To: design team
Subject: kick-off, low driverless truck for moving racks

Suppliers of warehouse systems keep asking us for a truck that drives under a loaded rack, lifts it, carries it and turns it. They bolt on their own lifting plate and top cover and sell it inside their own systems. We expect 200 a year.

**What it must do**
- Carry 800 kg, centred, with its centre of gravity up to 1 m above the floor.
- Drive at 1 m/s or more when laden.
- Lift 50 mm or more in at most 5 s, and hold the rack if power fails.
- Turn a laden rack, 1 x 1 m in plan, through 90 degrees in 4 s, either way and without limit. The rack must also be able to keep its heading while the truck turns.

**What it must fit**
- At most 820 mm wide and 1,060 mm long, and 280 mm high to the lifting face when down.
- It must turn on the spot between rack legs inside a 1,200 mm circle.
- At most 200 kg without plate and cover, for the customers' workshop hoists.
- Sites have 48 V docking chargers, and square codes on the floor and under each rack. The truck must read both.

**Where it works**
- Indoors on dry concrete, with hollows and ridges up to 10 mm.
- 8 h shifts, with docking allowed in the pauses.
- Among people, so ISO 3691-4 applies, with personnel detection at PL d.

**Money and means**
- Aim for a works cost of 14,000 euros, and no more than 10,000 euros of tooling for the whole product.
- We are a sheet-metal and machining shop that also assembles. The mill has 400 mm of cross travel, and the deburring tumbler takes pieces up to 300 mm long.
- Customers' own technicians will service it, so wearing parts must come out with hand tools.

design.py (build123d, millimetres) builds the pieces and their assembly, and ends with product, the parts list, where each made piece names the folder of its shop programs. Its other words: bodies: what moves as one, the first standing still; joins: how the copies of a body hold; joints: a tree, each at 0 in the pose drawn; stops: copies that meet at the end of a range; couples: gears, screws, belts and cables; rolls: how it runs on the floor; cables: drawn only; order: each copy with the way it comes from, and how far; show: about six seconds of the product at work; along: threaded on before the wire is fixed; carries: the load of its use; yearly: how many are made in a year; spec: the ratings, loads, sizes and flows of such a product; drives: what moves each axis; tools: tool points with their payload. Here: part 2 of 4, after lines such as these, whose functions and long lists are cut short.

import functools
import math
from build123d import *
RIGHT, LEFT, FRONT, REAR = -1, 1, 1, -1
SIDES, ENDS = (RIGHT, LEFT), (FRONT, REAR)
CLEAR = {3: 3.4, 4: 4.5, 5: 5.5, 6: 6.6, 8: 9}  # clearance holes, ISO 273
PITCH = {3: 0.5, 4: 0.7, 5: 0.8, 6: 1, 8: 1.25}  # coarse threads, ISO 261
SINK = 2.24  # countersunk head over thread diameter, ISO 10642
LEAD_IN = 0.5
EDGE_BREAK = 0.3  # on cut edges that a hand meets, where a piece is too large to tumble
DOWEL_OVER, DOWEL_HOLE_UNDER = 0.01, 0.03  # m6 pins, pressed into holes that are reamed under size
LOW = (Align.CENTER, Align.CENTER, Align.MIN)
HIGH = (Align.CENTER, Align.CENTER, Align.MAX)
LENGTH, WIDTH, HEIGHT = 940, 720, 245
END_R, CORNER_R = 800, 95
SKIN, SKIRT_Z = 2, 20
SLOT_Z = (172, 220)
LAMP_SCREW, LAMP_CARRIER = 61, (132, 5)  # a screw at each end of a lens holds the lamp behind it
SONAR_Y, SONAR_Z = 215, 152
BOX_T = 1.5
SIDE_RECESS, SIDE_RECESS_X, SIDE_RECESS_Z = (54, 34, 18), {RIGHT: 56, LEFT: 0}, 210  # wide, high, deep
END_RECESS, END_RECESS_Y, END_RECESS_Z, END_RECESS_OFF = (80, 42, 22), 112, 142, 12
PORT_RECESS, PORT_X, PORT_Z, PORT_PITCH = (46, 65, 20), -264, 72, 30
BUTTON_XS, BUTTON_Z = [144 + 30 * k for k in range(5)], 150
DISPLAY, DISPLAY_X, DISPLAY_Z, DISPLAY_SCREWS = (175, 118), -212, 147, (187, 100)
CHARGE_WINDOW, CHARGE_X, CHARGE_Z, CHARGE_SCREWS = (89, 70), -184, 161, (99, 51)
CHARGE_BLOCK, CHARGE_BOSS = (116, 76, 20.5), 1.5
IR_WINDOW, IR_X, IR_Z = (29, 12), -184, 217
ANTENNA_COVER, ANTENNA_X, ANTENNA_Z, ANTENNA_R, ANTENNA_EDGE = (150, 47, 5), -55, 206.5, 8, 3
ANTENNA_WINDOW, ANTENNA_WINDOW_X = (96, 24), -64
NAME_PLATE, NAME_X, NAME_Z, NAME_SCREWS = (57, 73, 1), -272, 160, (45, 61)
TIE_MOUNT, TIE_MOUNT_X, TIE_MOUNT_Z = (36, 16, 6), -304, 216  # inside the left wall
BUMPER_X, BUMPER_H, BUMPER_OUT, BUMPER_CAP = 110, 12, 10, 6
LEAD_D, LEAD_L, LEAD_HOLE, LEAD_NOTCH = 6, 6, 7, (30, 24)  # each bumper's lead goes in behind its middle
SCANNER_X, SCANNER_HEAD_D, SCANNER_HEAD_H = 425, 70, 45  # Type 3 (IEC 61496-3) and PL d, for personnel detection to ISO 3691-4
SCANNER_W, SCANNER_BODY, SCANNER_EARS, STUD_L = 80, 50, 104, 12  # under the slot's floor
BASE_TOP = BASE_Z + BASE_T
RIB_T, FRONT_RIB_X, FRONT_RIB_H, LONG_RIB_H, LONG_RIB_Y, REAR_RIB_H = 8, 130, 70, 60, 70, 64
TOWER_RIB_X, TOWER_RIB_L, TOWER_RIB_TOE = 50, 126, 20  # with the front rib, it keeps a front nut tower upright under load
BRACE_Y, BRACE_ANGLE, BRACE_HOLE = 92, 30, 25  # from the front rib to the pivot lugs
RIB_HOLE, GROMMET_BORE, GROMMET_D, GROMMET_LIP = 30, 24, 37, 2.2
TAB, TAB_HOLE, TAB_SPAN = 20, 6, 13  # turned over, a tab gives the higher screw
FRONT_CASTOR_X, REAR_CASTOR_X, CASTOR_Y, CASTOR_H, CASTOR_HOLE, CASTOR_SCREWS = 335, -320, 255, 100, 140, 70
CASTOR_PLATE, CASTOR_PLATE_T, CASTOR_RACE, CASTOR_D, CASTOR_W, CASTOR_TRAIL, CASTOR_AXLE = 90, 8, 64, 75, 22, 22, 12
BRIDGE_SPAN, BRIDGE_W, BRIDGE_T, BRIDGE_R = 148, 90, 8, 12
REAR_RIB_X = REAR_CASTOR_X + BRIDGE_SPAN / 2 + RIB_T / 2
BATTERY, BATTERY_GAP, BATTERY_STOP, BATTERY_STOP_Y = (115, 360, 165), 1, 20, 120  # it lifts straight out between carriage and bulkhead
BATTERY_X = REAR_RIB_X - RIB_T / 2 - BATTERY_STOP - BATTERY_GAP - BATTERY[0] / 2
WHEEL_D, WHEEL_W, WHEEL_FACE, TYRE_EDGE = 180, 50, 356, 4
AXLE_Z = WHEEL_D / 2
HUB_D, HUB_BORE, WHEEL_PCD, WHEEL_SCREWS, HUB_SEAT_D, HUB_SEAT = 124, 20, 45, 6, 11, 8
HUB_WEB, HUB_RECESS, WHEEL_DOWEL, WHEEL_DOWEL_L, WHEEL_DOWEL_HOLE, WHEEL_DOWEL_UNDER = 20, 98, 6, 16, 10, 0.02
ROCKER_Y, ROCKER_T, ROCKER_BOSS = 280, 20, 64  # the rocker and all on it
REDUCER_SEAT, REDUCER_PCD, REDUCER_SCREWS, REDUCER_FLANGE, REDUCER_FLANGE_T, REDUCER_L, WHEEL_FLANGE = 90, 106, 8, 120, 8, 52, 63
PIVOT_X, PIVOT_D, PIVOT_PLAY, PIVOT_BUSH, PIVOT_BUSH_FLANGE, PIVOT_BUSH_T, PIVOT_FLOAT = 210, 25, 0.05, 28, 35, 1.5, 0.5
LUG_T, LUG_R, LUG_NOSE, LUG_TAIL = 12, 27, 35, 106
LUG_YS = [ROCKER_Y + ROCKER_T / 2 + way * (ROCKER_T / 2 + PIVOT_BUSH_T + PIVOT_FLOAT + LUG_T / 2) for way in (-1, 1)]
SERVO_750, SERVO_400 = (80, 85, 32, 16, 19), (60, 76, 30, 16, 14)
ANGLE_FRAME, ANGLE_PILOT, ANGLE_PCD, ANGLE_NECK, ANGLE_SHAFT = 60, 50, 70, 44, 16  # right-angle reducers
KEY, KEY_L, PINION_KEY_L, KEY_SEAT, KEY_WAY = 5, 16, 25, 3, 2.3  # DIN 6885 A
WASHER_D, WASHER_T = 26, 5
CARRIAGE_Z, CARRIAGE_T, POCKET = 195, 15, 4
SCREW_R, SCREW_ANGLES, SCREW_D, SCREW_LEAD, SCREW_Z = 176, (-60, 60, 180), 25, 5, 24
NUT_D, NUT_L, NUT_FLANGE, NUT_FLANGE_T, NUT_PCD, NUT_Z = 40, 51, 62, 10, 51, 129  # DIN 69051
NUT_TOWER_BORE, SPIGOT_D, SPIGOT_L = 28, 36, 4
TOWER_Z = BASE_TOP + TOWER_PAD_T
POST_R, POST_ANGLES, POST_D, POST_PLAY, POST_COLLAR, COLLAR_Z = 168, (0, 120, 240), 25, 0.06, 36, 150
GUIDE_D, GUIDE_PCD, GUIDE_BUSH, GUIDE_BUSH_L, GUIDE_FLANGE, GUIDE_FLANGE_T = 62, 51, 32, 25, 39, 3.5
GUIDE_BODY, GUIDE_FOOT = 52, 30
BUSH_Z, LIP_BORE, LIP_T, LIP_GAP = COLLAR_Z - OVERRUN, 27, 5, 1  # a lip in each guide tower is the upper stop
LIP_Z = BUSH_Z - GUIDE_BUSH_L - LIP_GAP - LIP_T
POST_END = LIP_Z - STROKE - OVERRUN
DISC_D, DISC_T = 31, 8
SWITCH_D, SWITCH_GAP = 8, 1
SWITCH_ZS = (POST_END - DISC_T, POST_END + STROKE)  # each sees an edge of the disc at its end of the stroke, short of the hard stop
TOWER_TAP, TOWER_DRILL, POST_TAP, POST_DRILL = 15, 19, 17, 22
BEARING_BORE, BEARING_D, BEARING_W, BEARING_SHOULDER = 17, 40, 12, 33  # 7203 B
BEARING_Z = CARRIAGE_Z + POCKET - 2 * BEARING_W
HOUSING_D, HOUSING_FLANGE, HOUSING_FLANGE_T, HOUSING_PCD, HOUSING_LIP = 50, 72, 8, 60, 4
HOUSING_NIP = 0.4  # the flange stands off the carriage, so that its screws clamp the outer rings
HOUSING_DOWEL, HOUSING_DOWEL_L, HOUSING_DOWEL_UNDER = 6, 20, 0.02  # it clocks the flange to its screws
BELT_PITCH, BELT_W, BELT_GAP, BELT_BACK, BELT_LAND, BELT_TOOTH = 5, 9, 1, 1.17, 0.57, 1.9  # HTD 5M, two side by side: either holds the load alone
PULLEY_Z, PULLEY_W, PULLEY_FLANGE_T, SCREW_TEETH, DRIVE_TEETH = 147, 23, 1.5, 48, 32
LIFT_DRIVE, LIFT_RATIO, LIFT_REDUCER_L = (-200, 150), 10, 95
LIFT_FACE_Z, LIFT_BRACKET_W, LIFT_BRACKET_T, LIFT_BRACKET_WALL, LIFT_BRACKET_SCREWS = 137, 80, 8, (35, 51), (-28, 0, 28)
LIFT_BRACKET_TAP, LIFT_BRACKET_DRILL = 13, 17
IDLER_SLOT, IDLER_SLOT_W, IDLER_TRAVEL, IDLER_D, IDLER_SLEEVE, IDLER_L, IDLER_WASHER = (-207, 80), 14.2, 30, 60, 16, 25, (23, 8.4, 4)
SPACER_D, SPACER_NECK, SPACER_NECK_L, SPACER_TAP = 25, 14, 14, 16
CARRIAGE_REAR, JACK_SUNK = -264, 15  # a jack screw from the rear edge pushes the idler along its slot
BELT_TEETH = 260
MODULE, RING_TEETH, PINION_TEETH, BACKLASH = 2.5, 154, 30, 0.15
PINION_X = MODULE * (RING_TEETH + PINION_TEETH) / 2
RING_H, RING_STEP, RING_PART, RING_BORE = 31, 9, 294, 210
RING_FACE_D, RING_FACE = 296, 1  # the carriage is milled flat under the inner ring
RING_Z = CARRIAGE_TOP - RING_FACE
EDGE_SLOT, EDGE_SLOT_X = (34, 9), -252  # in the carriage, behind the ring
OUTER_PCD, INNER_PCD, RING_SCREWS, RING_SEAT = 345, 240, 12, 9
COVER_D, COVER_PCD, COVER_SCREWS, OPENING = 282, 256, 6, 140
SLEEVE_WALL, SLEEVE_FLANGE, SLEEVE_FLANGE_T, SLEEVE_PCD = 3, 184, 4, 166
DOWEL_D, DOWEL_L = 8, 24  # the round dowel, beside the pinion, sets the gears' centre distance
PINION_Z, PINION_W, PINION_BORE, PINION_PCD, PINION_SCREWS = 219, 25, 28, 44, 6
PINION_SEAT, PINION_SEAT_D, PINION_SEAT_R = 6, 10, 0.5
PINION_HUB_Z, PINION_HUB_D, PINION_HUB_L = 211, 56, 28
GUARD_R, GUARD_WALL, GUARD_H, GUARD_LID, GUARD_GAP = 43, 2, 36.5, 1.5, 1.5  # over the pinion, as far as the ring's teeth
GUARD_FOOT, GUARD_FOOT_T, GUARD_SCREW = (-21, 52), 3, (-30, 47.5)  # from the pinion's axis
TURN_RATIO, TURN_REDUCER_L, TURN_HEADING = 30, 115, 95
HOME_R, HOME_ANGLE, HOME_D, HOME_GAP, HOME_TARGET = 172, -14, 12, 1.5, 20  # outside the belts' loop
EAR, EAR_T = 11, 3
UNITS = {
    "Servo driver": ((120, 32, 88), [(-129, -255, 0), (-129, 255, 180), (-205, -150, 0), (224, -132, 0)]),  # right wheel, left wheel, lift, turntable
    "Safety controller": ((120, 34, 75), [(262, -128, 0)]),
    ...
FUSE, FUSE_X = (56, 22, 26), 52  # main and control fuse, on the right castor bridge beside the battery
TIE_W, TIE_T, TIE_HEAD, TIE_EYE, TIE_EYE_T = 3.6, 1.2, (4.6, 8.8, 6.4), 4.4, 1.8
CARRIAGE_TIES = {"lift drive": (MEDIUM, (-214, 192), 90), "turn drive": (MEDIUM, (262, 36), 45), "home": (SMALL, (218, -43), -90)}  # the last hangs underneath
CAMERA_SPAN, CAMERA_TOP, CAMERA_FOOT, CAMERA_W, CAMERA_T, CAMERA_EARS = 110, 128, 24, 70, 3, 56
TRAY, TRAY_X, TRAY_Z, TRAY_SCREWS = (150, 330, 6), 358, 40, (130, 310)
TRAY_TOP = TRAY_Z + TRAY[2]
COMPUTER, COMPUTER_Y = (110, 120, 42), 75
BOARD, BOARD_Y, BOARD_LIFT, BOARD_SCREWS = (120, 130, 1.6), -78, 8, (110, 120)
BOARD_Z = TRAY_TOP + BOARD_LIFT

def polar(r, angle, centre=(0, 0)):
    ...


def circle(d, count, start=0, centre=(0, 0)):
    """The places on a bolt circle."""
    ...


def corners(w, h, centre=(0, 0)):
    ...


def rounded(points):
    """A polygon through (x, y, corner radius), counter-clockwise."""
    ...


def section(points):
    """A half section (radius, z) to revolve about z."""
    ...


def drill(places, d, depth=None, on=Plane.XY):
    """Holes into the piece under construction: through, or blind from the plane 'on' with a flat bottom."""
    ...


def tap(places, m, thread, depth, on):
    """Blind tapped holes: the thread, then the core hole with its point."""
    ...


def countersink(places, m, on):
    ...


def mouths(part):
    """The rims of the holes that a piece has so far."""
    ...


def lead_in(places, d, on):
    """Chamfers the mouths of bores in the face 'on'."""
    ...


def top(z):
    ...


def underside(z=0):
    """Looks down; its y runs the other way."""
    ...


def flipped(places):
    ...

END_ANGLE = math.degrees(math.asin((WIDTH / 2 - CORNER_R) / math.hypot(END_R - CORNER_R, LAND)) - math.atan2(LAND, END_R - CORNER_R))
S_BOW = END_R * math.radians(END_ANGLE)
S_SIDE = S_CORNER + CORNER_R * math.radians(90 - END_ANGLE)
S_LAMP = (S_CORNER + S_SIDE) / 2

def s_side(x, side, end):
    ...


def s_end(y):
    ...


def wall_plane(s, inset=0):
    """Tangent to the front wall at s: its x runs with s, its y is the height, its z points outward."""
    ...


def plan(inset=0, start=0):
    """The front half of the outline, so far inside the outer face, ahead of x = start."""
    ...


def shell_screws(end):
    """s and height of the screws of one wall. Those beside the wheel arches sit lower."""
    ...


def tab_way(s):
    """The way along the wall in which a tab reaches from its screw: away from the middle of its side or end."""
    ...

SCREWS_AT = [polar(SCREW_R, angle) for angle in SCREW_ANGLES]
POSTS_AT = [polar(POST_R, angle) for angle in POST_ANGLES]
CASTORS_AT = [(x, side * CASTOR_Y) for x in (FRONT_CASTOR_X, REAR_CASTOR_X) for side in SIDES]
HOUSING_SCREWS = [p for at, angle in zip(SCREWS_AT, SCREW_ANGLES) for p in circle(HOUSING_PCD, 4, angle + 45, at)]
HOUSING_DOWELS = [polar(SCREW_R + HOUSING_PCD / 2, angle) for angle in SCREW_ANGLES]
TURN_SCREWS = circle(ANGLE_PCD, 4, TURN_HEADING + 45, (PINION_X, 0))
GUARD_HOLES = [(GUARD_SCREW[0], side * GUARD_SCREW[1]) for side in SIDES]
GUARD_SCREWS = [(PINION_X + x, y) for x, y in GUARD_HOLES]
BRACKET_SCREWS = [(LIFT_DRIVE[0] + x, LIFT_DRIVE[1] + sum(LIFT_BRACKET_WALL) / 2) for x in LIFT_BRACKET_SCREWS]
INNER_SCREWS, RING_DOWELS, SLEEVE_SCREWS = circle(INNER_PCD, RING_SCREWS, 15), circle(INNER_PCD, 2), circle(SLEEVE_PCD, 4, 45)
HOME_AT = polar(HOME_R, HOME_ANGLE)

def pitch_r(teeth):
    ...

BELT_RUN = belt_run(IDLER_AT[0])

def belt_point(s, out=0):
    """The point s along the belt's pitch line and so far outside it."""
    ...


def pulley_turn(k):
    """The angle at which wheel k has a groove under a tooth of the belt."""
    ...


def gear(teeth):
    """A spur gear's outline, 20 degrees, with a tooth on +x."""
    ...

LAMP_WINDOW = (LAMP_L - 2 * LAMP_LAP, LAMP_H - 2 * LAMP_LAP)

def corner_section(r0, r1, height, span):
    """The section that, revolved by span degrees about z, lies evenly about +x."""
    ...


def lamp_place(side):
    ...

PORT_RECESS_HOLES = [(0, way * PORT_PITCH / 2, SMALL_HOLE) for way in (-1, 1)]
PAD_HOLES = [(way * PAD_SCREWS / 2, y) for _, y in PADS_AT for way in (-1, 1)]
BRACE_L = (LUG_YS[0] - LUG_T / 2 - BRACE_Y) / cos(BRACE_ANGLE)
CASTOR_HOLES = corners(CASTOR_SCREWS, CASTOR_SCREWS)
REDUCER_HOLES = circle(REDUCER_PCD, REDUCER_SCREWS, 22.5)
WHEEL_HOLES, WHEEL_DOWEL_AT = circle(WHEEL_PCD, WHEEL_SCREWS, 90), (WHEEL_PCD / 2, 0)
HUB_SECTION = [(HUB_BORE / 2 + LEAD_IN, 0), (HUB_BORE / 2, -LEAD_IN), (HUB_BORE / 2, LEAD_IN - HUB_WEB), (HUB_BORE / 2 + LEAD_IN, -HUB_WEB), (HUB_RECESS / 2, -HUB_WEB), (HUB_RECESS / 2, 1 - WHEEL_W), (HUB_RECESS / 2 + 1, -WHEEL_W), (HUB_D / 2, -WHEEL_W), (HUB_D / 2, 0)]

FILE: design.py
def make_wheel_hub():
    """z = 0 is the outer face. The bore, bolt circle and dowel are those of the reducer's output flange."""
    with BuildPart() as part:
        revolve(section(HUB_SECTION))
        with Locations(*WHEEL_HOLES):
            CounterBoreHole(CLEAR[6] / 2, HUB_SEAT_D / 2, HUB_SEAT)
        drill([WHEEL_DOWEL_AT], WHEEL_DOWEL - WHEEL_DOWEL_UNDER, WHEEL_DOWEL_HOLE, underside(-HUB_WEB))
        lead_in([WHEEL_DOWEL_AT], WHEEL_DOWEL, underside(-HUB_WEB))
    return part.part


def make_tyre():
    with BuildPart() as part:
        Cylinder(WHEEL_D / 2, WHEEL_W, align=HIGH)
        fillet(part.edges().filter_by(GeomType.CIRCLE), TYRE_EDGE)
        drill([(0, 0)], HUB_D)
    return part.part


# ---------------------------------------------------------------- Lift
NUT_TOWER_H, NUT_SEAT = NUT_Z - TOWER_Z, NUT_L - NUT_FLANGE_T + 2
GUIDE_H, LIP_H = BUSH_Z - GUIDE_FLANGE_T - TOWER_Z, LIP_Z - TOWER_Z
SPIGOT = [(SPIGOT_D / 2 - LEAD_IN, -SPIGOT_L), (SPIGOT_D / 2, LEAD_IN - SPIGOT_L), (SPIGOT_D / 2, 0)]
NUT_OUTSIDE = [*SPIGOT, (NUT_FLANGE / 2, 0), (NUT_FLANGE / 2, NUT_TOWER_H)]
NUT_INSIDE = [(NUT_D / 2 + LEAD_IN, NUT_TOWER_H), (NUT_D / 2, NUT_TOWER_H - LEAD_IN), (NUT_D / 2, NUT_TOWER_H - NUT_SEAT), (NUT_TOWER_BORE / 2, NUT_TOWER_H - NUT_SEAT), (NUT_TOWER_BORE / 2, -SPIGOT_L)]
GUIDE_OUTSIDE = [*SPIGOT, (GUIDE_D / 2, 0), (GUIDE_D / 2, GUIDE_FOOT), (GUIDE_BODY / 2, GUIDE_FOOT), (GUIDE_BODY / 2, GUIDE_H)]
GUIDE_INSIDE = [(GUIDE_BUSH / 2 + LEAD_IN, GUIDE_H), (GUIDE_BUSH / 2, GUIDE_H - LEAD_IN), (GUIDE_BUSH / 2, LIP_H + LIP_T), (LIP_BORE / 2, LIP_H + LIP_T), (LIP_BORE / 2, LIP_H), (GUIDE_BUSH / 2, LIP_H), (GUIDE_BUSH / 2, -SPIGOT_L)]


def make_nut_tower():
    with BuildPart() as part:
        revolve(section(NUT_OUTSIDE + NUT_INSIDE))
        for face in (top(NUT_TOWER_H), underside()):
            tap(circle(NUT_PCD, 4, 45), 6, TOWER_TAP, TOWER_DRILL, face)
    return part.part


def make_guide_tower():
    with BuildPart() as part:
        revolve(section(GUIDE_OUTSIDE + GUIDE_INSIDE))
        tap(circle(GUIDE_PCD, 4, 45), 6, TOWER_TAP, TOWER_DRILL, underside())
        drill([(0, z - TOWER_Z) for z in SWITCH_ZS], SWITCH_D, GUIDE_D / 2, Plane.XZ.offset(GUIDE_D / 2))  # M8 x 1 for the limit switches
    return part.part


POST_L, POST_RUN, POST_SEAT, POST_RUN_R = CARRIAGE_Z + POCKET - 0.5 - POST_END, COLLAR_Z - POST_END, CARRIAGE_Z - POST_END, (POST_D - POST_PLAY) / 2
POST_SECTION = [(0, 0), (POST_RUN_R - 1, 0), (POST_RUN_R, 1), (POST_RUN_R, POST_RUN), (POST_COLLAR / 2, POST_RUN), (POST_COLLAR / 2, POST_SEAT), (POST_RUN_R, POST_SEAT), (POST_RUN_R, POST_L - LEAD_IN), (POST_RUN_R - LEAD_IN, POST_L), (0, POST_L)]


def make_guide_post():
    """Its collar is the lower stop of the lift."""
    with BuildPart() as part:
        revolve(section(POST_SECTION))
        for face in (top(POST_L), underside()):
            tap([(0, 0)], 8, POST_TAP, POST_DRILL, face)
    return part.part


def washer(d, t, m):
    with BuildPart() as part:
        Cylinder(d / 2, t, align=LOW)
        countersink([(0, 0)], m, top(t))
    return part.part


def make_stop_disc():
    return washer(DISC_D, DISC_T, 8)


def make_shaft_washer():
    return washer(WASHER_D, WASHER_T, 5)


HOUSING_Z = CARRIAGE_Z - HOUSING_NIP
HOUSING_H = HOUSING_Z - BEARING_Z + HOUSING_LIP
HOUSING_OUTSIDE = [(HOUSING_D / 2, -HOUSING_H), (HOUSING_D / 2, -HOUSING_FLANGE_T), (HOUSING_FLANGE / 2, -HOUSING_FLANGE_T), (HOUSING_FLANGE / 2, 0)]
HOUSING_INSIDE = [(BEARING_D / 2 + LEAD_IN, 0), (BEARING_D / 2, -LEAD_IN), (BEARING_D / 2, HOUSING_LIP - HOUSING_H), (BEARING_SHOULDER / 2, HOUSING_LIP - HOUSING_H), (BEARING_SHOULDER / 2, -HOUSING_H)]


def make_bearing_housing():
    """z = 0 faces the carriage. The bore is H7 for two 7203 bearings."""
    with BuildPart() as part:
        revolve(section(HOUSING_OUTSIDE + HOUSING_INSIDE))
        drill(circle(HOUSING_PCD, 4, 45), 6)
        drill([(HOUSING_PCD / 2, 0)], HOUSING_DOWEL - HOUSING_DOWEL_UNDER)
        lead_in([(HOUSING_PCD / 2, 0)], HOUSING_DOWEL, top(0))
    return part.part


CARRIAGE_RIGHT = [(CARRIAGE_REAR, -45, 10), (-244, -65, 10), (-150, -65, 20), (-118, -174, 26), (-60, -174, 20), (-40, -160, 20), (10, -160, 20), (44, -195, 30), (132, -195, 30), (150, -60, 20), (276, -46, 20)]
CARRIAGE_LEFT = [(x, -y, r) for x, y, r in CARRIAGE_RIGHT[:4:-1]] + [(-150, 203, 20), (-244, 203, 8), (-244, 120, 10), (CARRIAGE_REAR, 100, 10)]
CARRIAGE_SEATS = ((SCREWS_AT, BEARING_D), (POSTS_AT, POST_D), ([(PINION_X, 0)], ANGLE_PILOT))
CARRIAGE_M4 = SLEEVE_SCREWS + GUARD_SCREWS + [place for _, place, _ in CARRIAGE_TIES.values()]
JACK_AT = Plane((CARRIAGE_REAR, IDLER_SLOT[1], CARRIAGE_T / 2), z_dir=(-1, 0, 0))
JACK_DEEP = IDLER_SLOT[0] - IDLER_TRAVEL / 2 - CARRIAGE_REAR


def make_carriage():
    with BuildPart() as part:
        extrude(rounded(CARRIAGE_RIGHT + CARRIAGE_LEFT), CARRIAGE_T)
        with BuildSketch():
            with Locations(IDLER_SLOT):
                SlotCenterToCenter(IDLER_TRAVEL, IDLER_SLOT_W)
            with Locations((EDGE_SLOT_X, 0)):
                SlotOverall(*EDGE_SLOT, rotation=90)
        extrude(amount=CARRIAGE_T, mode=Mode.SUBTRACT)
        drill([(0, 0)], OPENING)
        chamfer(part.edges().filter_by(Axis.Z, reverse=True), EDGE_BREAK)
        drill([(0, 0)], RING_FACE_D, RING_FACE, top(CARRIAGE_T))
        lead_in([(0, 0)], OPENING, top(CARRIAGE_T - RING_FACE))
        drill([(PINION_X, 0)], ANGLE_PILOT)
        drill(SCREWS_AT, BEARING_SHOULDER)
        drill(flipped(SCREWS_AT), BEARING_D, POCKET, underside())
        drill(flipped(POSTS_AT), POST_D, POCKET, underside())
        for places, d in CARRIAGE_SEATS:
            lead_in(flipped(places), d, underside())
        for places, m in ((HOUSING_SCREWS, 6), (POSTS_AT, 8), (TURN_SCREWS, 5)):
            countersink(places, m, top(CARRIAGE_T))
        for places, d in ((BRACKET_SCREWS, CLEAR[6]), (INNER_SCREWS, 8), (RING_DOWELS, DOWEL_D - DOWEL_HOLE_UNDER), (HOUSING_DOWELS, CLEAR[HOUSING_DOWEL]), (CARRIAGE_M4, 4), ([HOME_AT], HOME_D)):
            drill(places, d)
        lead_in(RING_DOWELS, DOWEL_D, top(CARRIAGE_T - RING_FACE))
        drill([(0, 0)], CLEAR[8], JACK_SUNK, JACK_AT)
        drill([(0, 0)], 8, JACK_DEEP, JACK_AT)
    return part.part


LIFT_BRACKET_H = CARRIAGE_Z - LIFT_FACE_Z


def make_lift_bracket():
    """Hangs the lift gearmotor under the belt; z = 0 is the reducer's face."""
    with BuildPart() as part:
        with BuildSketch(Plane.YZ):
            inner, outer = LIFT_BRACKET_WALL
            Polygon((-LIFT_BRACKET_W / 2, 0), (outer, 0), (outer, LIFT_BRACKET_H), (inner, LIFT_BRACKET_H), (inner, LIFT_BRACKET_T), (-LIFT_BRACKET_W / 2, LIFT_BRACKET_T), align=None)
        extrude(amount=LIFT_BRACKET_W / 2, both=True)
        drill([(0, 0)], ANGLE_PILOT)
        lead_in([(0, 0)], ANGLE_PILOT, underside())
        countersink(circle(ANGLE_PCD, 4, 45), 5, top(LIFT_BRACKET_T))
        tap([(x, sum(LIFT_BRACKET_WALL) / 2) for x in LIFT_BRACKET_SCREWS], 6, LIFT_BRACKET_TAP, LIFT_BRACKET_DRILL, top(LIFT_BRACKET_H))
    return part.part


IDLER_Z = PULLEY_Z + (PULLEY_W - IDLER_L) / 2
SPACER_L = CARRIAGE_Z - IDLER_Z - IDLER_L
SPACER_H = SPACER_L + SPACER_NECK_L
SPACER_OUTSIDE = [(SPACER_D / 2, 0), (SPACER_D / 2, SPACER_L), (SPACER_NECK / 2, SPACER_L), (SPACER_NECK / 2, SPACER_H - LEAD_IN), (SPACER_NECK / 2 - LEAD_IN, SPACER_H)]


def make_idler_spacer():
    """Carries the idler. Its neck runs in the carriage's slot, and a screw from above clamps it."""
    with BuildPart() as part:
        revolve(section([(0, 0), *SPACER_OUTSIDE, (0, SPACER_H)]))
        drill([(0, 0)], 8 - PITCH[8])
        for face in (top(SPACER_H), underside()):
            drill([(0, 0)], 8, SPACER_TAP, face)
    return part.part


# ---------------------------------------------------------------- Turntable
PINION_HOLES = circle(PINION_PCD, PINION_SCREWS, 30)
PINION_FLANGE_T, PINION_SPIGOT = PINION_Z - PINION_HUB_Z, PINION_BORE - 0.04
PINION_HUB_OUTSIDE = [(PINION_HUB_D / 2, 0), (PINION_HUB_D / 2, PINION_FLANGE_T), (PINION_SPIGOT / 2, PINION_FLANGE_T), (PINION_SPIGOT / 2, PINION_HUB_L - LEAD_IN), (PINION_SPIGOT / 2 - LEAD_IN, PINION_HUB_L)]


def make_pinion():
    with BuildPart() as part:
        extrude(gear(PINION_TEETH), PINION_W, dir=(0, 0, 1))
        drill([(0, 0)], PINION_BORE)
        chamfer(mouths(part), LEAD_IN)
        with Locations(*[(x, y, PINION_W) for x, y in PINION_HOLES]):
            CounterBoreHole(CLEAR[5] / 2, PINION_SEAT_D / 2, PINION_SEAT)
        fillet([e for e in mouths(part) if abs(e.radius - PINION_SEAT_D / 2) < 0.01 and e.arc_center.Z < PINION_W - 1], PINION_SEAT_R)
    return part.part


def keyway(bore, length):
    """Cuts a DIN 6885 keyway on +x through the hub under construction."""
    Box(bore / 2 + KEY_WAY, KEY, length, align=(Align.MIN, Align.CENTER, Align.MIN), mode=Mode.SUBTRACT)


def make_pinion_hub():
    bore = ANGLE_SHAFT / 2
    with BuildPart() as part:
        revolve(section([*PINION_HUB_OUTSIDE, (bore, PINION_HUB_L), (bore, LEAD_IN), (bore + LEAD_IN, 0)]))
        keyway(ANGLE_SHAFT, PINION_HUB_L)
        drill(PINION_HOLES, 5)
    return part.part


def make_pinion_guard():
    """Stands on the carriage, with its origin on the pinion's axis. Its open side ends just short of the ring's teeth."""
    r, (x, y) = GUARD_R, GUARD_FOOT
    with BuildPart() as part:
        extrude(rounded([(-2 * r, -y, 0), (x, -y, 4), (x, -r, 3), (0, -r, 0), (0, r, 0), (x, r, 3), (x, y, 4), (-2 * r, y, 0)]), GUARD_FOOT_T)
        for inset, height, mode in ((0, GUARD_H, Mode.ADD), (GUARD_WALL, GUARD_H - GUARD_LID, Mode.SUBTRACT)):
            with BuildSketch():
                with Locations((-r, 0)):
                    SlotCenterToCenter(2 * r, 2 * (r - inset))
            extrude(amount=height, mode=mode)
        drill([(-PINION_X, 0)], MODULE * (RING_TEETH + 2) + 2 * GUARD_GAP)
        drill(GUARD_HOLES, CLEAR[4])
    return part.part


COVER_HOLES = circle(COVER_PCD, COVER_SCREWS, 30)


def make_ring_cover():
    with BuildPart() as part:
        Cylinder(COVER_D / 2, SKIN, align=LOW)
        drill([(0, 0)], OPENING + 2 * SLEEVE_WALL + 1)
        drill(COVER_HOLES, CLEAR[4])
    return part.part

def make_centre_sleeve():
    """Shades the upward camera."""
    with BuildPart() as part:
        Cylinder(SLEEVE_FLANGE / 2, SLEEVE_FLANGE_T, align=LOW)
        Cylinder(OPENING / 2 + SLEEVE_WALL, RING_H + SKIN, align=LOW)
        drill([(0, 0)], OPENING)
        drill(SLEEVE_SCREWS, CLEAR[4])
    return part.part


# ---------------------------------------------------------------- Bought units, to their outside sizes
def turned(points):
    with BuildPart() as part:
        revolve(section(points))
    return part.part


def tube(outer, inner, z0, z1):
    return turned([(inner / 2, z0), (outer / 2, z0), (outer / 2, z1), (inner / 2, z1)])


def bush(bore, d, length, flange, t):
    """Its flange seats on z = 0."""
    return turned([(bore / 2, t - length), (d / 2 - 0.3, t - length), (d / 2, t - length + 0.8), (d / 2, 0), (flange / 2, 0), (flange / 2, t), (bore / 2, t)])


def pin(d, length):
    return turned([(0, 0), (d / 2 - 0.6, 0), (d / 2, 1.2), (d / 2, length - 1.2), (d / 2 - 0.6, length), (0, length)])


def pull_pin(d, length, m, thread, depth):
    """A dowel with a thread for the puller in its upper end."""
    with BuildPart() as part:
        add(pin(d, length))
        tap([(0, 0)], m, thread, depth, top(length))
    return part.part


def diamond_pin(d, length, head, land):
    """Its lower half is pressed in, with the lands square to the line of centres. Its upper half is relieved, and bears only along y."""
    r, middle, flank = head / 2, length / 2, math.tan(math.radians(30))
    point = math.sqrt(r**2 - (land / 2) ** 2) + land / 2 / flank
    with BuildPart() as part:
        revolve(section([(0, 0), (d / 2 - 0.6, 0), (d / 2, 1.2), (d / 2, middle), (r, middle), (r, length - 1.2), (r - 0.6, length), (0, length)]))
        with BuildSketch(top(middle)):
            Circle(d)
            Polygon((point * flank, 0), (0, point), (-point * flank, 0), (0, -point), mode=Mode.SUBTRACT)
        extrude(amount=middle, mode=Mode.SUBTRACT)
    return part.part


@functools.cache
def screw(name):
    """A hexagon socket screw by its standard name. z = 0 bears on the work, or lies flush in it."""
    kind, size = name.split(" M")
    m, length = map(int, size.split("x"))
    r, shank = m / 2, [(0, -length), (0.4 * m, -length), (m / 2, 0.1 * m - length)]
    if kind == "ISO4762":
        head, flats = {3: (2.75, 2.5), 4: (3.5, 3), 5: (4.25, 4), 6: (5, 5), 8: (6.5, 6)}[m]
        crown = [(r, 0), (head, 0), (head, 0.9 * m), (head - 0.1 * m, m), (0, m)]
    elif kind == "ISO7380":
        head, flats = {3: (2.85, 2), 4: (3.8, 2.5), 5: (4.75, 3), 6: (5.25, 4)}[m]
        crown = [(r, 0), (head, 0), (head, 0.08 * m), (0.75 * head, 0.36 * m), (0.45 * head, 0.55 * m), (0, 0.55 * m)]
    elif kind == "ISO4026":
        flats, crown = m / 2, [(r, 0), (0, 0)]
    else:
        head, flats = SINK * r, {5: 3, 6: 4, 8: 5}[m]
        crown = [(r, r - head), (head, 0), (0, 0)]
    with BuildPart() as part:
        revolve(section(shank + crown))
        with BuildSketch(top(crown[-1][1])):
            RegularPolygon(flats / 2, 6, major_radius=False)
        extrude(amount=-0.42 * m, mode=Mode.SUBTRACT)
    return part.part


def nut(m, flats, height, insert=0):
    """insert: the height over all of a nut with a nylon ring."""
    with BuildPart() as part:
        with BuildSketch():
            RegularPolygon(flats / 2, 6, major_radius=False)
        extrude(amount=height)
        if insert:
            Cylinder(0.47 * flats, insert, align=LOW)
        drill([(0, 0)], m)
    return part.part


def make_grommet():
    hole, bore, lip = RIB_HOLE / 2, GROMMET_BORE / 2, GROMMET_D / 2
    half = [(bore, RIB_T / 2), (bore + 1.5, RIB_T / 2 + GROMMET_LIP), (lip - 1.5, RIB_T / 2 + GROMMET_LIP), (lip, RIB_T / 2), (hole, RIB_T / 2)]
    return turned(half + [(r, -z) for r, z in half[::-1]])


def bundle_place(bundle):
    """The middle of a tied bundle, seen from the tie's screw; z runs along the cables."""
    return Pos(TIE_EYE + TIE_HEAD[0] + bundle / 2, 0, (bundle + TIE_T + TIE_HEAD[2]) / 2) * Rot(90, 0, 0)


def cable_tie(bundle):
    """Its screw eye lies on z = 0."""
    r = bundle / 2
    with BuildPart() as part:
        with BuildSketch(Plane(bundle_place(bundle))):
            Circle(r + TIE_T)
            Rectangle(r + TIE_T, r + TIE_T, align=Align.MAX)
            Circle(r, mode=Mode.SUBTRACT)
        extrude(amount=TIE_W / 2, both=True)
        with Locations((TIE_EYE + TIE_HEAD[0] / 2, 0, 0)):
            Box(*TIE_HEAD, align=LOW)
        with BuildSketch():
            Circle(TIE_EYE)
            Rectangle(TIE_EYE + 1, 1.4 * TIE_EYE, align=(Align.MIN, Align.CENTER))
            Circle(TIE_EYE / 2, mode=Mode.SUBTRACT)
        extrude(amount=TIE_EYE_T)
    return part.part


def standoff(m, flats, height, stud):
    with BuildPart() as part:
        with BuildSketch():
            RegularPolygon(flats / 2, 6, major_radius=False)
        extrude(amount=height)
        Cylinder(m / 2, stud, align=HIGH)
        drill([(0, 0)], m, height - 1.5, top(height))
    return part.part


def key(length):
    """Lies along z in a shaft's seat on +x; x = 0 is the floor of the seat."""
    with BuildPart() as part:
        with BuildSketch(Plane.YZ):
            SlotOverall(length, KEY, rotation=90)
        extrude(amount=KEY)
    return part.part


def key_place(shaft, z):
    return Pos(shaft / 2 - KEY_SEAT, 0, z)


def make_castor_plate():
    with BuildPart() as part:
        with BuildSketch():
            RectangleRounded(CASTOR_PLATE, CASTOR_PLATE, 8)
        extrude(amount=-CASTOR_PLATE_T)
        Cylinder(CASTOR_RACE / 2, CASTOR_PLATE_T + 6, align=HIGH)
        Cylinder(12, CASTOR_PLATE_T + 11, align=HIGH)
        drill(CASTOR_HOLES, CLEAR[8])
    return part.part


CASTOR_AXLE_AT = (-CASTOR_TRAIL, 0, CASTOR_D / 2 - CASTOR_H)


def make_castor_fork():
    x, _, z = CASTOR_AXLE_AT
    with BuildPart() as part:
        with Locations((0, 0, -CASTOR_PLATE_T - 6.05)):
            Cylinder(CASTOR_RACE / 2, 9, align=HIGH)
            Cylinder(12.05, 5, align=HIGH, mode=Mode.SUBTRACT)
        extrude(Plane.XZ * rounded([(x - 14, z - 14, 12), (x + 12, z - 14, 12), (28, -22, 0), (-30, -22, 0)]), 5, both=True)
        with Locations(Pos(CASTOR_AXLE_AT) * Rot(90, 0, 0)):
            Cylinder(CASTOR_AXLE + 0.05, 10)
            Cylinder(CASTOR_AXLE / 2 + 0.05, 20, mode=Mode.SUBTRACT)
    return part.part


def make_castor_wheels():
    """Twin wheels on their axle, along z."""
    with BuildPart() as part:
        with Locations((0, 0, 6)):
            Cylinder(CASTOR_D / 2, CASTOR_W, align=LOW)
        fillet(part.edges().filter_by(GeomType.CIRCLE), 3)
        Cylinder(CASTOR_AXLE / 2, 6, align=LOW)
        drill([(0, 0)], 48, 3, top(6 + CASTOR_W))
        mirror(about=Plane.XY)
    return part.part


SERVO_PLUG, WHEEL_SOCKET, ANGLE_SOCKET = 14, 18, 60


def servo_stator(servo, socket):
    """z = 0 is the flange; the socket on +x, so far behind it, takes the phases and the brake."""
    frame, length, _, _, shaft = servo
    with BuildPart() as part:
        Box(frame, frame, length, align=HIGH)
        chamfer(part.edges().filter_by(Axis.Z), frame / 7)
        Box(frame, frame, 8, align=HIGH)
        with Locations((frame / 2, 0, -socket)):
            Box(2 * SERVO_PLUG, 20, 20)
        with Locations((0, 0, -12)):
            Cylinder(0.27 * frame + 0.5, length - 20, align=HIGH, mode=Mode.SUBTRACT)
        drill([(0, 0)], shaft + 0.1)
    return part.part


def servo_rotor(servo, reach):
    frame, length, brake, _, shaft = servo
    tail = -length - brake - 4
    return turned([(0, tail), (shaft / 2, tail), (shaft / 2, 9 - length), (0.27 * frame, 9 - length), (0.27 * frame, -13), (shaft / 2, -13), (shaft / 2, reach), (0, reach)])


def servo_brake(servo):
    frame, length, brake, _, shaft = servo
    return tube(frame - 4, shaft + 0.1, -length - brake, -length)


def servo_encoder(servo):
    frame, length, brake, cap, shaft = servo
    with BuildPart() as part:
        with Locations((0, 0, -length - brake)):
            Cylinder(frame / 2 - 4, cap, align=HIGH)
            fillet(part.edges().group_by(Axis.Z)[0], 3)
            Cylinder(shaft / 2 + 1, 6, align=HIGH, mode=Mode.SUBTRACT)
            with Locations((frame / 2, 0, -cap / 2)):
                Box(2 * SERVO_PLUG - 8, 14, 10)
    return part.part


WHEEL_FLANGE_Z, CARRIER_Z = WHEEL_FACE - HUB_WEB - ROCKER_Y, -20


def make_wheel_reducer():
    """z = 0 seats on the rocker; the nose holds the output bearings and the seal."""
    with BuildPart() as part:
        nose, r = WHEEL_FLANGE_Z - 8, REDUCER_SEAT / 2
        revolve(section([(0, -REDUCER_L + 16), (r, -REDUCER_L + 16), (r, -REDUCER_FLANGE_T), (REDUCER_FLANGE / 2, -REDUCER_FLANGE_T), (REDUCER_FLANGE / 2, 0), (r, 0), (r, nose - 1), (r - 1, nose), (0, nose)]))
        with Locations((0, 0, -REDUCER_L)):
            Box(SERVO_750[0], SERVO_750[0], 16, align=LOW)
        drill([(0, 0)], WHEEL_FLANGE + 0.1, nose - CARRIER_Z + 0.1, top(nose))
        drill([(0, 0)], SERVO_750[4] + 0.1)
        drill(REDUCER_HOLES, CLEAR[6])
    return part.part


def make_wheel_output():
    with BuildPart() as part:
        spigot, end = HUB_BORE / 2 - 0.01, WHEEL_FLANGE_Z + HUB_WEB
        revolve(section([(0, CARRIER_Z), (WHEEL_FLANGE / 2, CARRIER_Z), (WHEEL_FLANGE / 2, WHEEL_FLANGE_Z), (spigot, WHEEL_FLANGE_Z), (spigot, end - 1), (spigot - 1, end), (0, end)]))
        drill(WHEEL_HOLES, 6, 16, top(WHEEL_FLANGE_Z))
        drill([WHEEL_DOWEL_AT], WHEEL_DOWEL + 4 * DOWEL_OVER, WHEEL_DOWEL_HOLE, top(WHEEL_FLANGE_Z))
    return part.part


def angle_reducer(length):
    """z = 0 is the output face; the motor joins on +x."""
    half = ANGLE_FRAME / 2
    with BuildPart() as part:
        Box(ANGLE_FRAME, ANGLE_FRAME, 14, align=HIGH)
        Cylinder(half - 1, length - half, align=HIGH)
        Cylinder(ANGLE_PILOT / 2, 3, align=LOW)
        with Locations(((ANGLE_NECK - half) / 2, 0, half - length)):
            Box(ANGLE_NECK + half, ANGLE_FRAME, ANGLE_FRAME)
        drill([(0, 0)], 20.1, length - half + 3 + 8.1, top(3))
        drill([(0, half - length)], SERVO_400[4] + 0.1, ANGLE_NECK, Plane.YZ.offset(ANGLE_NECK))
        drill(circle(ANGLE_PCD, 4, 45), 5, 12.5)
    return part.part


def angle_output(length, shoulder, hub, key_length):
    """The keyed output shaft, for a hub of that length."""
    end, foot = shoulder + hub - 0.5, ANGLE_FRAME / 2 - length - 8
    with BuildPart() as part:
        revolve(section([(0, foot), (10, foot), (10, shoulder), (ANGLE_SHAFT / 2, shoulder), (ANGLE_SHAFT / 2, end - 0.5), (ANGLE_SHAFT / 2 - 0.5, end), (0, end)]))
        with Locations(key_place(ANGLE_SHAFT, shoulder + hub / 2)):
            add(key(key_length), mode=Mode.SUBTRACT)
        drill([(0, 0)], 5, 13, top(end))
    return part.part


def motor_place(length):
    """Where a servo sits on its right-angle reducer, sockets up."""
    return Plane((ANGLE_NECK, 0, ANGLE_FRAME / 2 - length), x_dir=(0, 0, 1), z_dir=(-1, 0, 0)).location


LOCK_Z = BEARING_Z + 2 * BEARING_W
SCREW_KEY_Z = PULLEY_Z + PULLEY_W / 2 + 1


def make_ball_screw():
    r, journal, end = SCREW_D / 2, BEARING_BORE / 2, LOCK_Z + 8
    with BuildPart() as part:
        revolve(section([(0, SCREW_Z), (r - 1, SCREW_Z), (r, SCREW_Z + 1), (r, PULLEY_Z), (journal, PULLEY_Z), (journal, end - 0.5), (journal - 0.5, end), (0, end)]))
        with Locations(key_place(BEARING_BORE, SCREW_KEY_Z)):
            add(key(KEY_L), mode=Mode.SUBTRACT)
    return part.part


def make_ball_nut():
    with BuildPart() as part:
        add(bush(SCREW_D, NUT_D, NUT_L, NUT_FLANGE, NUT_FLANGE_T))
        drill(circle(NUT_PCD, 4, 45), CLEAR[6])
    return part.part


def make_lock_nut():
    with BuildPart() as part:
        revolve(section([(BEARING_BORE / 2, 0), (12, 0), (14, 1.5), (14, 5), (BEARING_BORE / 2, 5)]))
        with PolarLocations(14, 4):
            Box(4, 4, 5, align=LOW, mode=Mode.SUBTRACT)
    return part.part


def pulley(teeth, bore, length):
    r = pitch_r(teeth) - BELT_LAND
    grooves = [polar(r - depth, 360 * k / teeth + math.degrees(u / r)) for k in range(teeth) for u, depth in ((-1.8, 0), (-1.2, 2.16), (1.2, 2.16), (1.8, 0))]
    with BuildPart() as part:
        with BuildSketch():
            Polygon(*grooves, align=None)
        extrude(amount=PULLEY_W)
        with Locations((0, 0, 0), (0, 0, PULLEY_W - PULLEY_FLANGE_T)):
            Cylinder(r + 3.5, PULLEY_FLANGE_T, align=LOW)
        Cylinder(13, length, align=LOW)
        drill([(0, 0)], bore)
        keyway(bore, length)
    return part.part


def make_belt():
    ends = [[polar(r + BELT_BACK, arrive + wrap * part, at) for part in (0, 0.5, 1)] for at, r, arrive, wrap, _ in BELT_RUN]
    tooth = ((-1.5, 0), (-0.8, BELT_TOOTH), (0.8, BELT_TOOTH), (1.5, 0))
    with BuildPart() as part:
        with BuildSketch():
            with BuildLine():
                for k, arc in enumerate(ends):
                    Line(ends[k - 1][2], arc[0])
                    ThreePointArc(*arc)
            make_face()
            Polygon(*[belt_point(k * BELT_PITCH + u, -BELT_LAND - depth) for k in range(BELT_TEETH) for u, depth in tooth], align=None, mode=Mode.SUBTRACT)
        extrude(amount=BELT_W, dir=(0, 0, 1))
    return part.part


RACE_R, RACE_Z = RING_PART / 2, (RING_H + RING_STEP) / 2
OUTER_HOLES = circle(OUTER_PCD, RING_SCREWS, 15)
SEAL_GROOVE = [(RACE_R - 3, RING_H), (RACE_R - 3, RING_H - 3), (RACE_R - 5, RING_H - 3), (RACE_R - 5, RING_H)]


def make_inner_ring():
    with BuildPart() as part:
        r = RACE_R - 0.05
        revolve(section([(RING_BORE / 2, 0), (r, 0), (r, RACE_Z - 6.1), (r - 6.1, RACE_Z), (r, RACE_Z + 6.1), (r, RING_H), *SEAL_GROOVE, (RING_BORE / 2, RING_H)]))
        with Locations(*[(x, y, RING_H) for x, y in INNER_SCREWS]):
            CounterBoreHole(CLEAR[8] / 2, 7.5, RING_SEAT)
        drill(RING_DOWELS, DOWEL_D + 4 * DOWEL_OVER)
        drill(COVER_HOLES, 4, 10, top(RING_H))
        with Locations(Pos(0, RING_BORE / 2 + 1, RACE_Z) * Rot(90, 0, 0)):  # grease nipple
            Cylinder(3.2, 13, align=LOW)
    return part.part


def make_ring_seal():
    lip = RACE_R - 0.05
    return turned([*SEAL_GROOVE, (RACE_R - 5, RING_H + 1.5), (lip, RING_H + 1.5), (lip, RING_H)])


def make_toothed_ring():
    """Its top face is the tool flange: twelve M8 for the lifting plate."""
    with BuildPart() as part:
        extrude(top(RING_STEP) * gear(RING_TEETH), RING_H, dir=(0, 0, 1))
        revolve(section([(0, 0), (RACE_R, 0), (RACE_R, RACE_Z - 6), (RACE_R - 6, RACE_Z), (RACE_R, RACE_Z + 6), (RACE_R, 2 * RING_H), (0, 2 * RING_H)]), mode=Mode.SUBTRACT)
        drill(OUTER_HOLES, 8, 18, top(RING_STEP + RING_H))
        drill(flipped([HOME_AT]), HOME_TARGET, 5, underside(RING_STEP))  # the home switch's target
    return part.part


def proximity_switch(d, length):
    """A threaded barrel; z = 0 is its sensing face."""
    return turned([(0, 0), (0, -length - 8), (d / 2 - 1, -length - 8), (d / 2 - 1, -length), (d / 2, -length), (d / 2, 0)])


PLUG_H = 10
DRIVER_PLUGS = {name: 24 * (k - 2) for k, name in enumerate(("dc", "aux", "motor", "encoder", "bus"))}
SAFETY_PLUGS = {name: 20 * (k - 2.5) for k, name in enumerate(("outputs", "bumpers", "buttons", "encoders", "scanners", "supply"))}
CONVERTER_PLUGS, PRECHARGE_PLUGS = {"in": 12, "out": 38}, {"control": -11, "power": 11}
FUSE_STUD, CONTACTOR_STUD, COIL_X = 18, 10, 13
PANEL_STUDS, PANEL_WAYS = {"plus": (-11, -26), "minus": (-11, 2)}, {name: (9, 18 * k - 27) for k, name in enumerate(("left", "turn", "right", "lift"))}


def unit(size, plugs=(), fins=0):
    """A cased unit with a screw ear at each end and keyed sockets on top."""
    length, width, height = size
    with BuildPart() as part:
        Box(width, length, height, align=LOW)
        fillet(part.edges().filter_by(Axis.Z), 2)
        Box(width - 4, length + 2 * EAR, EAR_T, align=LOW)
        drill([(0, way * (length + EAR) / 2) for way in (-1, 1)], CLEAR[4])
        if fins:
            with Locations(*[(-width / 2, (k - (fins - 1) / 2) * 12, EAR_T) for k in range(fins)]):
                Box(12, 7, height, align=LOW, mode=Mode.SUBTRACT)
        if plugs:
            with Locations(*[(0, y, height) for y in plugs]):
                Box(14, 18, PLUG_H, align=LOW)
    return part.part


def make_converter():
    size = UNITS["Converter"][0]
    with BuildPart() as part:
        add(unit(size, fins=8))
        with Locations(*[(size[1] / 2, y, size[2] / 2) for y in CONVERTER_PLUGS.values()]):
            Box(PLUG_H, 18, 14, align=(Align.MIN, Align.CENTER, Align.CENTER))
    return part.part


def stud_unit(size, studs, sockets=(), socket=8):
    """A fuse holder, fuse panel or contactor: M6 studs and square keyed sockets on top."""
    with BuildPart() as part:
        add(unit(size))
        with Locations(*[(x, y, size[2]) for x, y in studs]):
            Cylinder(5.5, 5, align=LOW)
            Cylinder(3, PLUG_H, align=LOW)
        for x, y in sockets:
            with Locations((x, y, size[2])):
                Box(socket, socket, PLUG_H, align=LOW)
    return part.part


BATTERY_PLUGS = {name: (BATTERY[0] / 2 - 20, y) for name, y in (("plus", 150), ("minus", 115), ("bus", 80), ("switch", 45))}


def make_battery():
    with BuildPart() as part:
        Box(*BATTERY, align=LOW)
        fillet(part.edges().filter_by(Axis.Z), 5)
        with Locations(*[(x, y, BATTERY[2]) for x, y in BATTERY_PLUGS.values()]):
            Cylinder(9, PLUG_H, align=LOW)
        with Locations(*[(0, side * BATTERY[1] / 2, BATTERY[2] - 24) for side in SIDES]):  # grips
            Box(90, 40, 24, mode=Mode.SUBTRACT)
    return part.part


CAMERA_BODY, CAMERA_H = 42, 32


def make_camera():
    """A code reader with its lens and ring light, looking along +z."""
    with BuildPart() as part:
        Box(CAMERA_BODY, CAMERA_BODY, CAMERA_H, align=LOW)
        fillet(part.edges().filter_by(Axis.Z), 4)
        Box(CAMERA_EARS + 10, 14, EAR_T, align=LOW)
        drill(circle(CAMERA_EARS, 2), CLEAR[3])
        Cylinder(19, CAMERA_H + 6, align=LOW)
        Cylinder(9, CAMERA_H + 16, align=LOW)
        with Locations((0, CAMERA_BODY / 2, 20)):
            Box(14, 8, 10)
    return part.part


def make_scanner():
    """z = 0 lies under the slot's floor; the head stands in the slot."""
    with BuildPart() as part:
        Box(SCANNER_W, SCANNER_W, SCANNER_BODY, align=HIGH)
        fillet(part.edges().filter_by(Axis.Z), 6)
        Box(20, SCANNER_EARS + 12, EAR_T, align=HIGH)
        drill(circle(SCANNER_EARS, 2, 90), CLEAR[4])
        r, h = SCANNER_HEAD_D / 2, SCANNER_HEAD_H
        revolve(section([(0, 0), (r, 0), (r, 4), (r - 5, 5), (r - 1, 33), (r, 33), (r, h - 2), (r - 2, h), (0, h)]))
        with Locations((0, 0, -SCANNER_BODY)):
            Cylinder(7, 8, align=HIGH)
    return part.part


PANEL_THREAD, PANEL_DEPTH, PANEL_NUT_H = 14, 24, 2.5


def panel_part(m, face):
    """A button, socket or sensor for a round hole; z = 0 seats on the panel's front. face is the half section of its head."""
    return turned([(0, -PANEL_DEPTH), (m / 2 - 2, -PANEL_DEPTH), (m / 2 - 2, -PANEL_THREAD), (m / 2, -PANEL_THREAD), (m / 2, 0), *face])


def flush_face(d, rise):
    return [(d / 2, 0), (d / 2, 1), (d / 2 - 1, 2), (d / 2 - 3, 2), (d / 2 - 3.5, 2 + rise), (0, 2 + rise)]


MUSHROOM = [(14, 0), (14, 11), (9, 12), (9, 19), (15, 20), (15, 31), (12, 34), (0, 35)]  # 15 proud of the side and 10 of the rear, for a palm and 4 of travel
DISPLAY_DEPTH = 26


def make_display():
    """Its glass fills the window; z = 0 lies against the inside of the wall."""
    with BuildPart() as part:
        with BuildSketch():
            RectangleRounded(DISPLAY[0] - 1, DISPLAY[1] - 1, 5)
        extrude(amount=SKIN)
        Box(DISPLAY_SCREWS[0] + 10, DISPLAY[1] + 4, 8, align=HIGH)
        Box(DISPLAY[0] - 10, DISPLAY[1] - 10, DISPLAY_DEPTH, align=HIGH)
        drill(corners(*DISPLAY_SCREWS), 3, 7)
    return part.part


def make_infrared_link():
    with BuildPart() as part:
        with BuildSketch():
            RectangleRounded(IR_WINDOW[0] - 1, IR_WINDOW[1] - 1, 2.5)
        extrude(amount=1)
        Box(IR_WINDOW[0] + 14, IR_WINDOW[1] + 10, 12, align=HIGH)
    return part.part


def make_antenna():
    with BuildPart() as part:
        Box(ANTENNA_WINDOW[0] - 8, ANTENNA_WINDOW[1] - 6, SKIN + 1, align=HIGH)
    return part.part


LAMP_EARS = [Plane(Rot(0, 0, way * (90 - END_ANGLE) / 2) * Pos(CORNER_R, way * (LAMP_SCREW - S_SIDE + S_LAMP)) * Plane.YZ.location) for way in (-1, 1)]


def make_lamp_strip():
    """It stands in its window, on a carrier that lies against the inside of the corner."""
    span, (length, t), height = math.degrees((LAMP_WINDOW[0] - 4) / CORNER_R), LAMP_CARRIER, LAMP_WINDOW[1] - 2
    with BuildPart() as part:
        revolve(corner_section(CORNER_R - SKIN - t, CORNER_R - SKIN, height, 90 - END_ANGLE), revolution_arc=90 - END_ANGLE)
        extrude(part.faces().filter_by(GeomType.PLANE).sort_by(SortBy.AREA)[:2], length / 2 - S_SIDE + S_LAMP)
        revolve(corner_section(CORNER_R - SKIN - 1, CORNER_R - 0.5, height, span), revolution_arc=span)
        for ear in LAMP_EARS:
            drill([(0, 0)], 3, SKIN + t, ear)
    return part.part


def make_tie_mount():
    width, height, t = TIE_MOUNT
    with BuildPart() as part:
        with BuildSketch():
            RectangleRounded(width, height, 2)
        extrude(amount=t)
        with Locations((0, 0, t / 2)):
            Box(TIE_W + 1, height, TIE_T + 1, mode=Mode.SUBTRACT)
    return part.part


def make_ring_terminal():
    with BuildPart() as part:
        Cylinder(5, 1, align=LOW)
        with Locations((10, 0, 0)):
            Box(12, 6, 1, align=LOW)
        with Locations((16, 0, 0)):
            Box(12, 6, 6, align=LOW)
        drill([(0, 0)], 5.3)
    return part.part


def make_bumper():
    """A contact strip in a rubber profile, bonded round one end. The sleeve of its lead goes through the wall."""
    with BuildPart() as part:
        with BuildSketch():
            add(plan(-BUMPER_OUT, BUMPER_X))
            add(plan(), mode=Mode.SUBTRACT)
        extrude(amount=BUMPER_H)
        inner = plan().outer_wire()
        fillet([e for e in part.edges() if inner.distance_to(Vector((e @ 0.5).X, (e @ 0.5).Y)) > BUMPER_OUT - 0.1 and abs((e % 0.5).Z) < 0.1], BUMPER_H / 2 - 1)
        with Locations(Pos(LENGTH / 2, 0, BUMPER_H / 2) * Rot(0, 90, 0)):
            Cylinder(LEAD_D / 2, 2 * LEAD_L)
    return part.part


def make_bumper_cap():
    with BuildPart() as part:
        Box(BUMPER_CAP, BUMPER_H, BUMPER_OUT, align=LOW)
        fillet(part.edges().filter_by(Axis.X).group_by(Axis.Z)[-1], BUMPER_H / 2 - 1)
    return part.part


# ---------------------------------------------------------------- Where everything stands
OVER = Rot(180, 0, 0)


def at(place, z, turn=0):
    return Pos(*place, z) * Rot(0, 0, turn)


def facing(end):
    return Rot(0, 0, 0 if end == FRONT else 180)


def on_wall(end, s, z, inset=0):
    return facing(end) * wall_plane(s, inset).location * Pos(0, z)


def on_side(x, side, z, inset=0):
    end = FRONT if x >= 0 else REAR
    return on_wall(end, s_side(x, side, end), z, inset)


def bow(width):
    """How far a flat piece of this width stands off the inside of a bowed end."""
    return width**2 / 8 / (END_R - SKIN)


def lengthwise(x, y, z, t):
    return Pos(x, y + t / 2, z) * Rot(90, 0, 0)


def crosswise(x, z, t):
    return Pos(x - t / 2, 0, z) * Plane.YZ.location


def outward(side, y, x=0):
    """On a line parallel to the axle, with z toward that side."""
    return Pos(x, side * y, AXLE_Z) * Rot(-90 * side, 0, 0)


SIDE_RECESSES = [on_side(SIDE_RECESS_X[side], side, SIDE_RECESS_Z, SKIN + SIDE_RECESS[2]) for side in SIDES]
END_RECESSES = [on_wall(end, s_end(-END_RECESS_Y), END_RECESS_Z, SKIN + END_RECESS[2] + bow(END_RECESS[0] + 2 * BOX_T)) for end in ENDS]
PORT = on_side(PORT_X, RIGHT, PORT_Z, SKIN + PORT_RECESS[2])
SHELL_SCREWS = [(end, s, z) for end in ENDS for s, z in shell_screws(end)]
TAB_SEATS = [on_wall(end, s, z, SKIN + TAB / 2 + bow(3 * TAB_SPAN) * (abs(s) < S_BOW)) for end, s, z in SHELL_SCREWS]
TABS = [seat * Rot(180 * (z > BASE_TOP + TAB / 2), 180 * (tab_way(s) < 0), 0) for seat, (_, s, z) in zip(TAB_SEATS, SHELL_SCREWS)]
TAB_FEET = [seat * Pos(TAB_SPAN * tab_way(s), -z) * Rot(-90, 0, -90) for seat, (_, s, z) in zip(TAB_SEATS, SHELL_SCREWS)]  # on the floor, x outward
LAMPS = [facing(end) * lamp_place(side) for end in ENDS for side in SIDES]
LAMP_SCREWS = [lamp * ear.location for lamp in LAMPS for ear in LAMP_EARS]
SCANNERS = [facing(end) * Pos(SCANNER_X, 0, SLOT_Z[0] - SKIN) for end in ENDS]
SCANNER_MOUNTS = [place * Pos(*hole) * OVER for place in SCANNERS for hole in circle(SCANNER_EARS, 2, 90)]
SONARS = [on_wall(end, s_end(side * SONAR_Y), SONAR_Z) for end in ENDS for side in SIDES]
POWER_SWITCH, *BUTTONS = [on_side(x, LEFT, BUTTON_Z) for x in BUTTON_XS]
SERVICE_SOCKET, CHARGE_INLET = SOCKETS = [PORT * Pos(x, y) for x, y, _ in PORT_RECESS_HOLES]
SERVICE_BUTTONS = [SIDE_RECESSES[0], END_RECESSES[0] * Pos(-END_RECESS_OFF, 0)]  # brake release, reset
STOP_BUTTONS = [SIDE_RECESSES[1], END_RECESSES[1] * Pos(-END_RECESS_OFF, 0)]  # their heads
BIG_NUTS = [p * Pos(0, 0, -SKIN - bow(30)) * OVER for p in SONARS] + [p * Pos(0, 0, -BOX_T) * OVER for p in SERVICE_BUTTONS + STOP_BUTTONS]
SMALL_NUTS = [p * Pos(0, 0, -SKIN) * OVER * Rot(0, 0, 30) for p in [POWER_SWITCH, *BUTTONS]] + [p * Pos(0, 0, -BOX_T) * OVER for p in SOCKETS]
CHARGER, NAME_AT = on_side(CHARGE_X, RIGHT, CHARGE_Z, SKIN + CHARGE_BLOCK[2]), on_side(NAME_X, RIGHT, NAME_Z)
DISPLAY_AT, ANTENNA_AT, IR_AT = on_side(DISPLAY_X, LEFT, DISPLAY_Z, SKIN), on_side(ANTENNA_WINDOW_X, RIGHT, ANTENNA_Z), on_side(IR_X, RIGHT, IR_Z, SKIN)
TERMINALS = [CHARGER * Pos(*hole) * OVER * Rot(0, 0, 180) for hole in PAD_HOLES[::2]]
DRIVES = [outward(side, ROCKER_Y) for side in SIDES]
WHEELS = [outward(side, WHEEL_FACE) for side in SIDES]
WHEEL_MOTORS = [drive * Pos(0, 0, -REDUCER_L) * Rot(0, 0, 180) for drive in DRIVES]
WHEEL_STATORS = [motor * Rot(0, 0, 90 * side) for motor, side in zip(WHEEL_MOTORS, SIDES)]
PINS = [outward(side, LUG_YS[1] + LUG_T / 2, PIVOT_X) for side in SIDES]
LIFT_REDUCER, TURN_REDUCER = at(LIFT_DRIVE, LIFT_FACE_Z, 90), at((PINION_X, 0), CARRIAGE_Z, TURN_HEADING)
LIFT_MOTOR, TURN_MOTOR = LIFT_REDUCER * motor_place(LIFT_REDUCER_L), TURN_REDUCER * motor_place(TURN_REDUCER_L)
SPINDLES = [at(place, 0, pulley_turn(k)) for place, k in zip(SCREWS_AT, (0, 1, 4))]
LIFT_SHAFT, PINION_SHAFT = at(LIFT_DRIVE, 0, pulley_turn(2)), at((PINION_X, 0), 0, 180 / PINION_TEETH)

LIMITS = [at(POSTS_AT[2], z) * Pos(0, -DISC_D / 2 - SWITCH_GAP) * Rot(-90, 0, 0) for z in SWITCH_ZS]
HOME = at(HOME_AT, RING_Z + RING_STEP - HOME_GAP)
CAMERAS = [Pos(0, 0, CAMERA_TOP + CAMERA_T) * Rot(0, 0, 90), Pos(0, 0, CAMERA_TOP) * OVER]
CAMERA_MOUNTS = [camera * at(hole, EAR_T) for camera in CAMERAS for hole in circle(CAMERA_EARS, 2)]
PLACES = {name: [at((x, y), BASE_TOP, turn) for x, y, turn in places] for name, (_, places) in UNITS.items()}
BATTERY_AT, COMPUTER_AT, BOARD_AT = Pos(BATTERY_X, 0, BASE_TOP), Pos(TRAY_X, COMPUTER_Y, TRAY_TOP), Pos(TRAY_X, BOARD_Y, BOARD_Z)
BATTERY_STOPS = corners(BATTERY[0] + 2 * BATTERY_GAP + BATTERY_STOP, 2 * BATTERY_STOP_Y) + corners(BATTERY[0] - BATTERY_STOP, BATTERY[1] + 2 * BATTERY_GAP + RIB_T)
COMPUTER_PLUGS = {"supply": -40, "scanners": -20, "cameras": 0, "service": 20, "display": 40}
FUSES = {name: at(CASTORS_AT[2], CASTOR_H + BRIDGE_T) * Pos(x, 0) for name, x in (("main", FUSE_X), ("control", -FUSE_X))}
LONG_RIB_X = (FRONT_RIB_X + REAR_RIB_X) / 2
BRACES = [at((FRONT_RIB_X + RIB_T / 2, side * BRACE_Y), BASE_TOP + FRONT_RIB_H / 2, side * (90 - BRACE_ANGLE)) * Pos(BRACE_L / 2, 0) * Rot(90 - 90 * side, 0, 0) for side in SIDES]
TOWER_RIBS = [at((TOWER_RIB_X, side * (LONG_RIB_Y + RIB_T / 2)), 0, 90 * side) * lengthwise(0, 0, BASE_TOP, RIB_T) for side in SIDES]
SIDE_NAMES = ("right", "left")
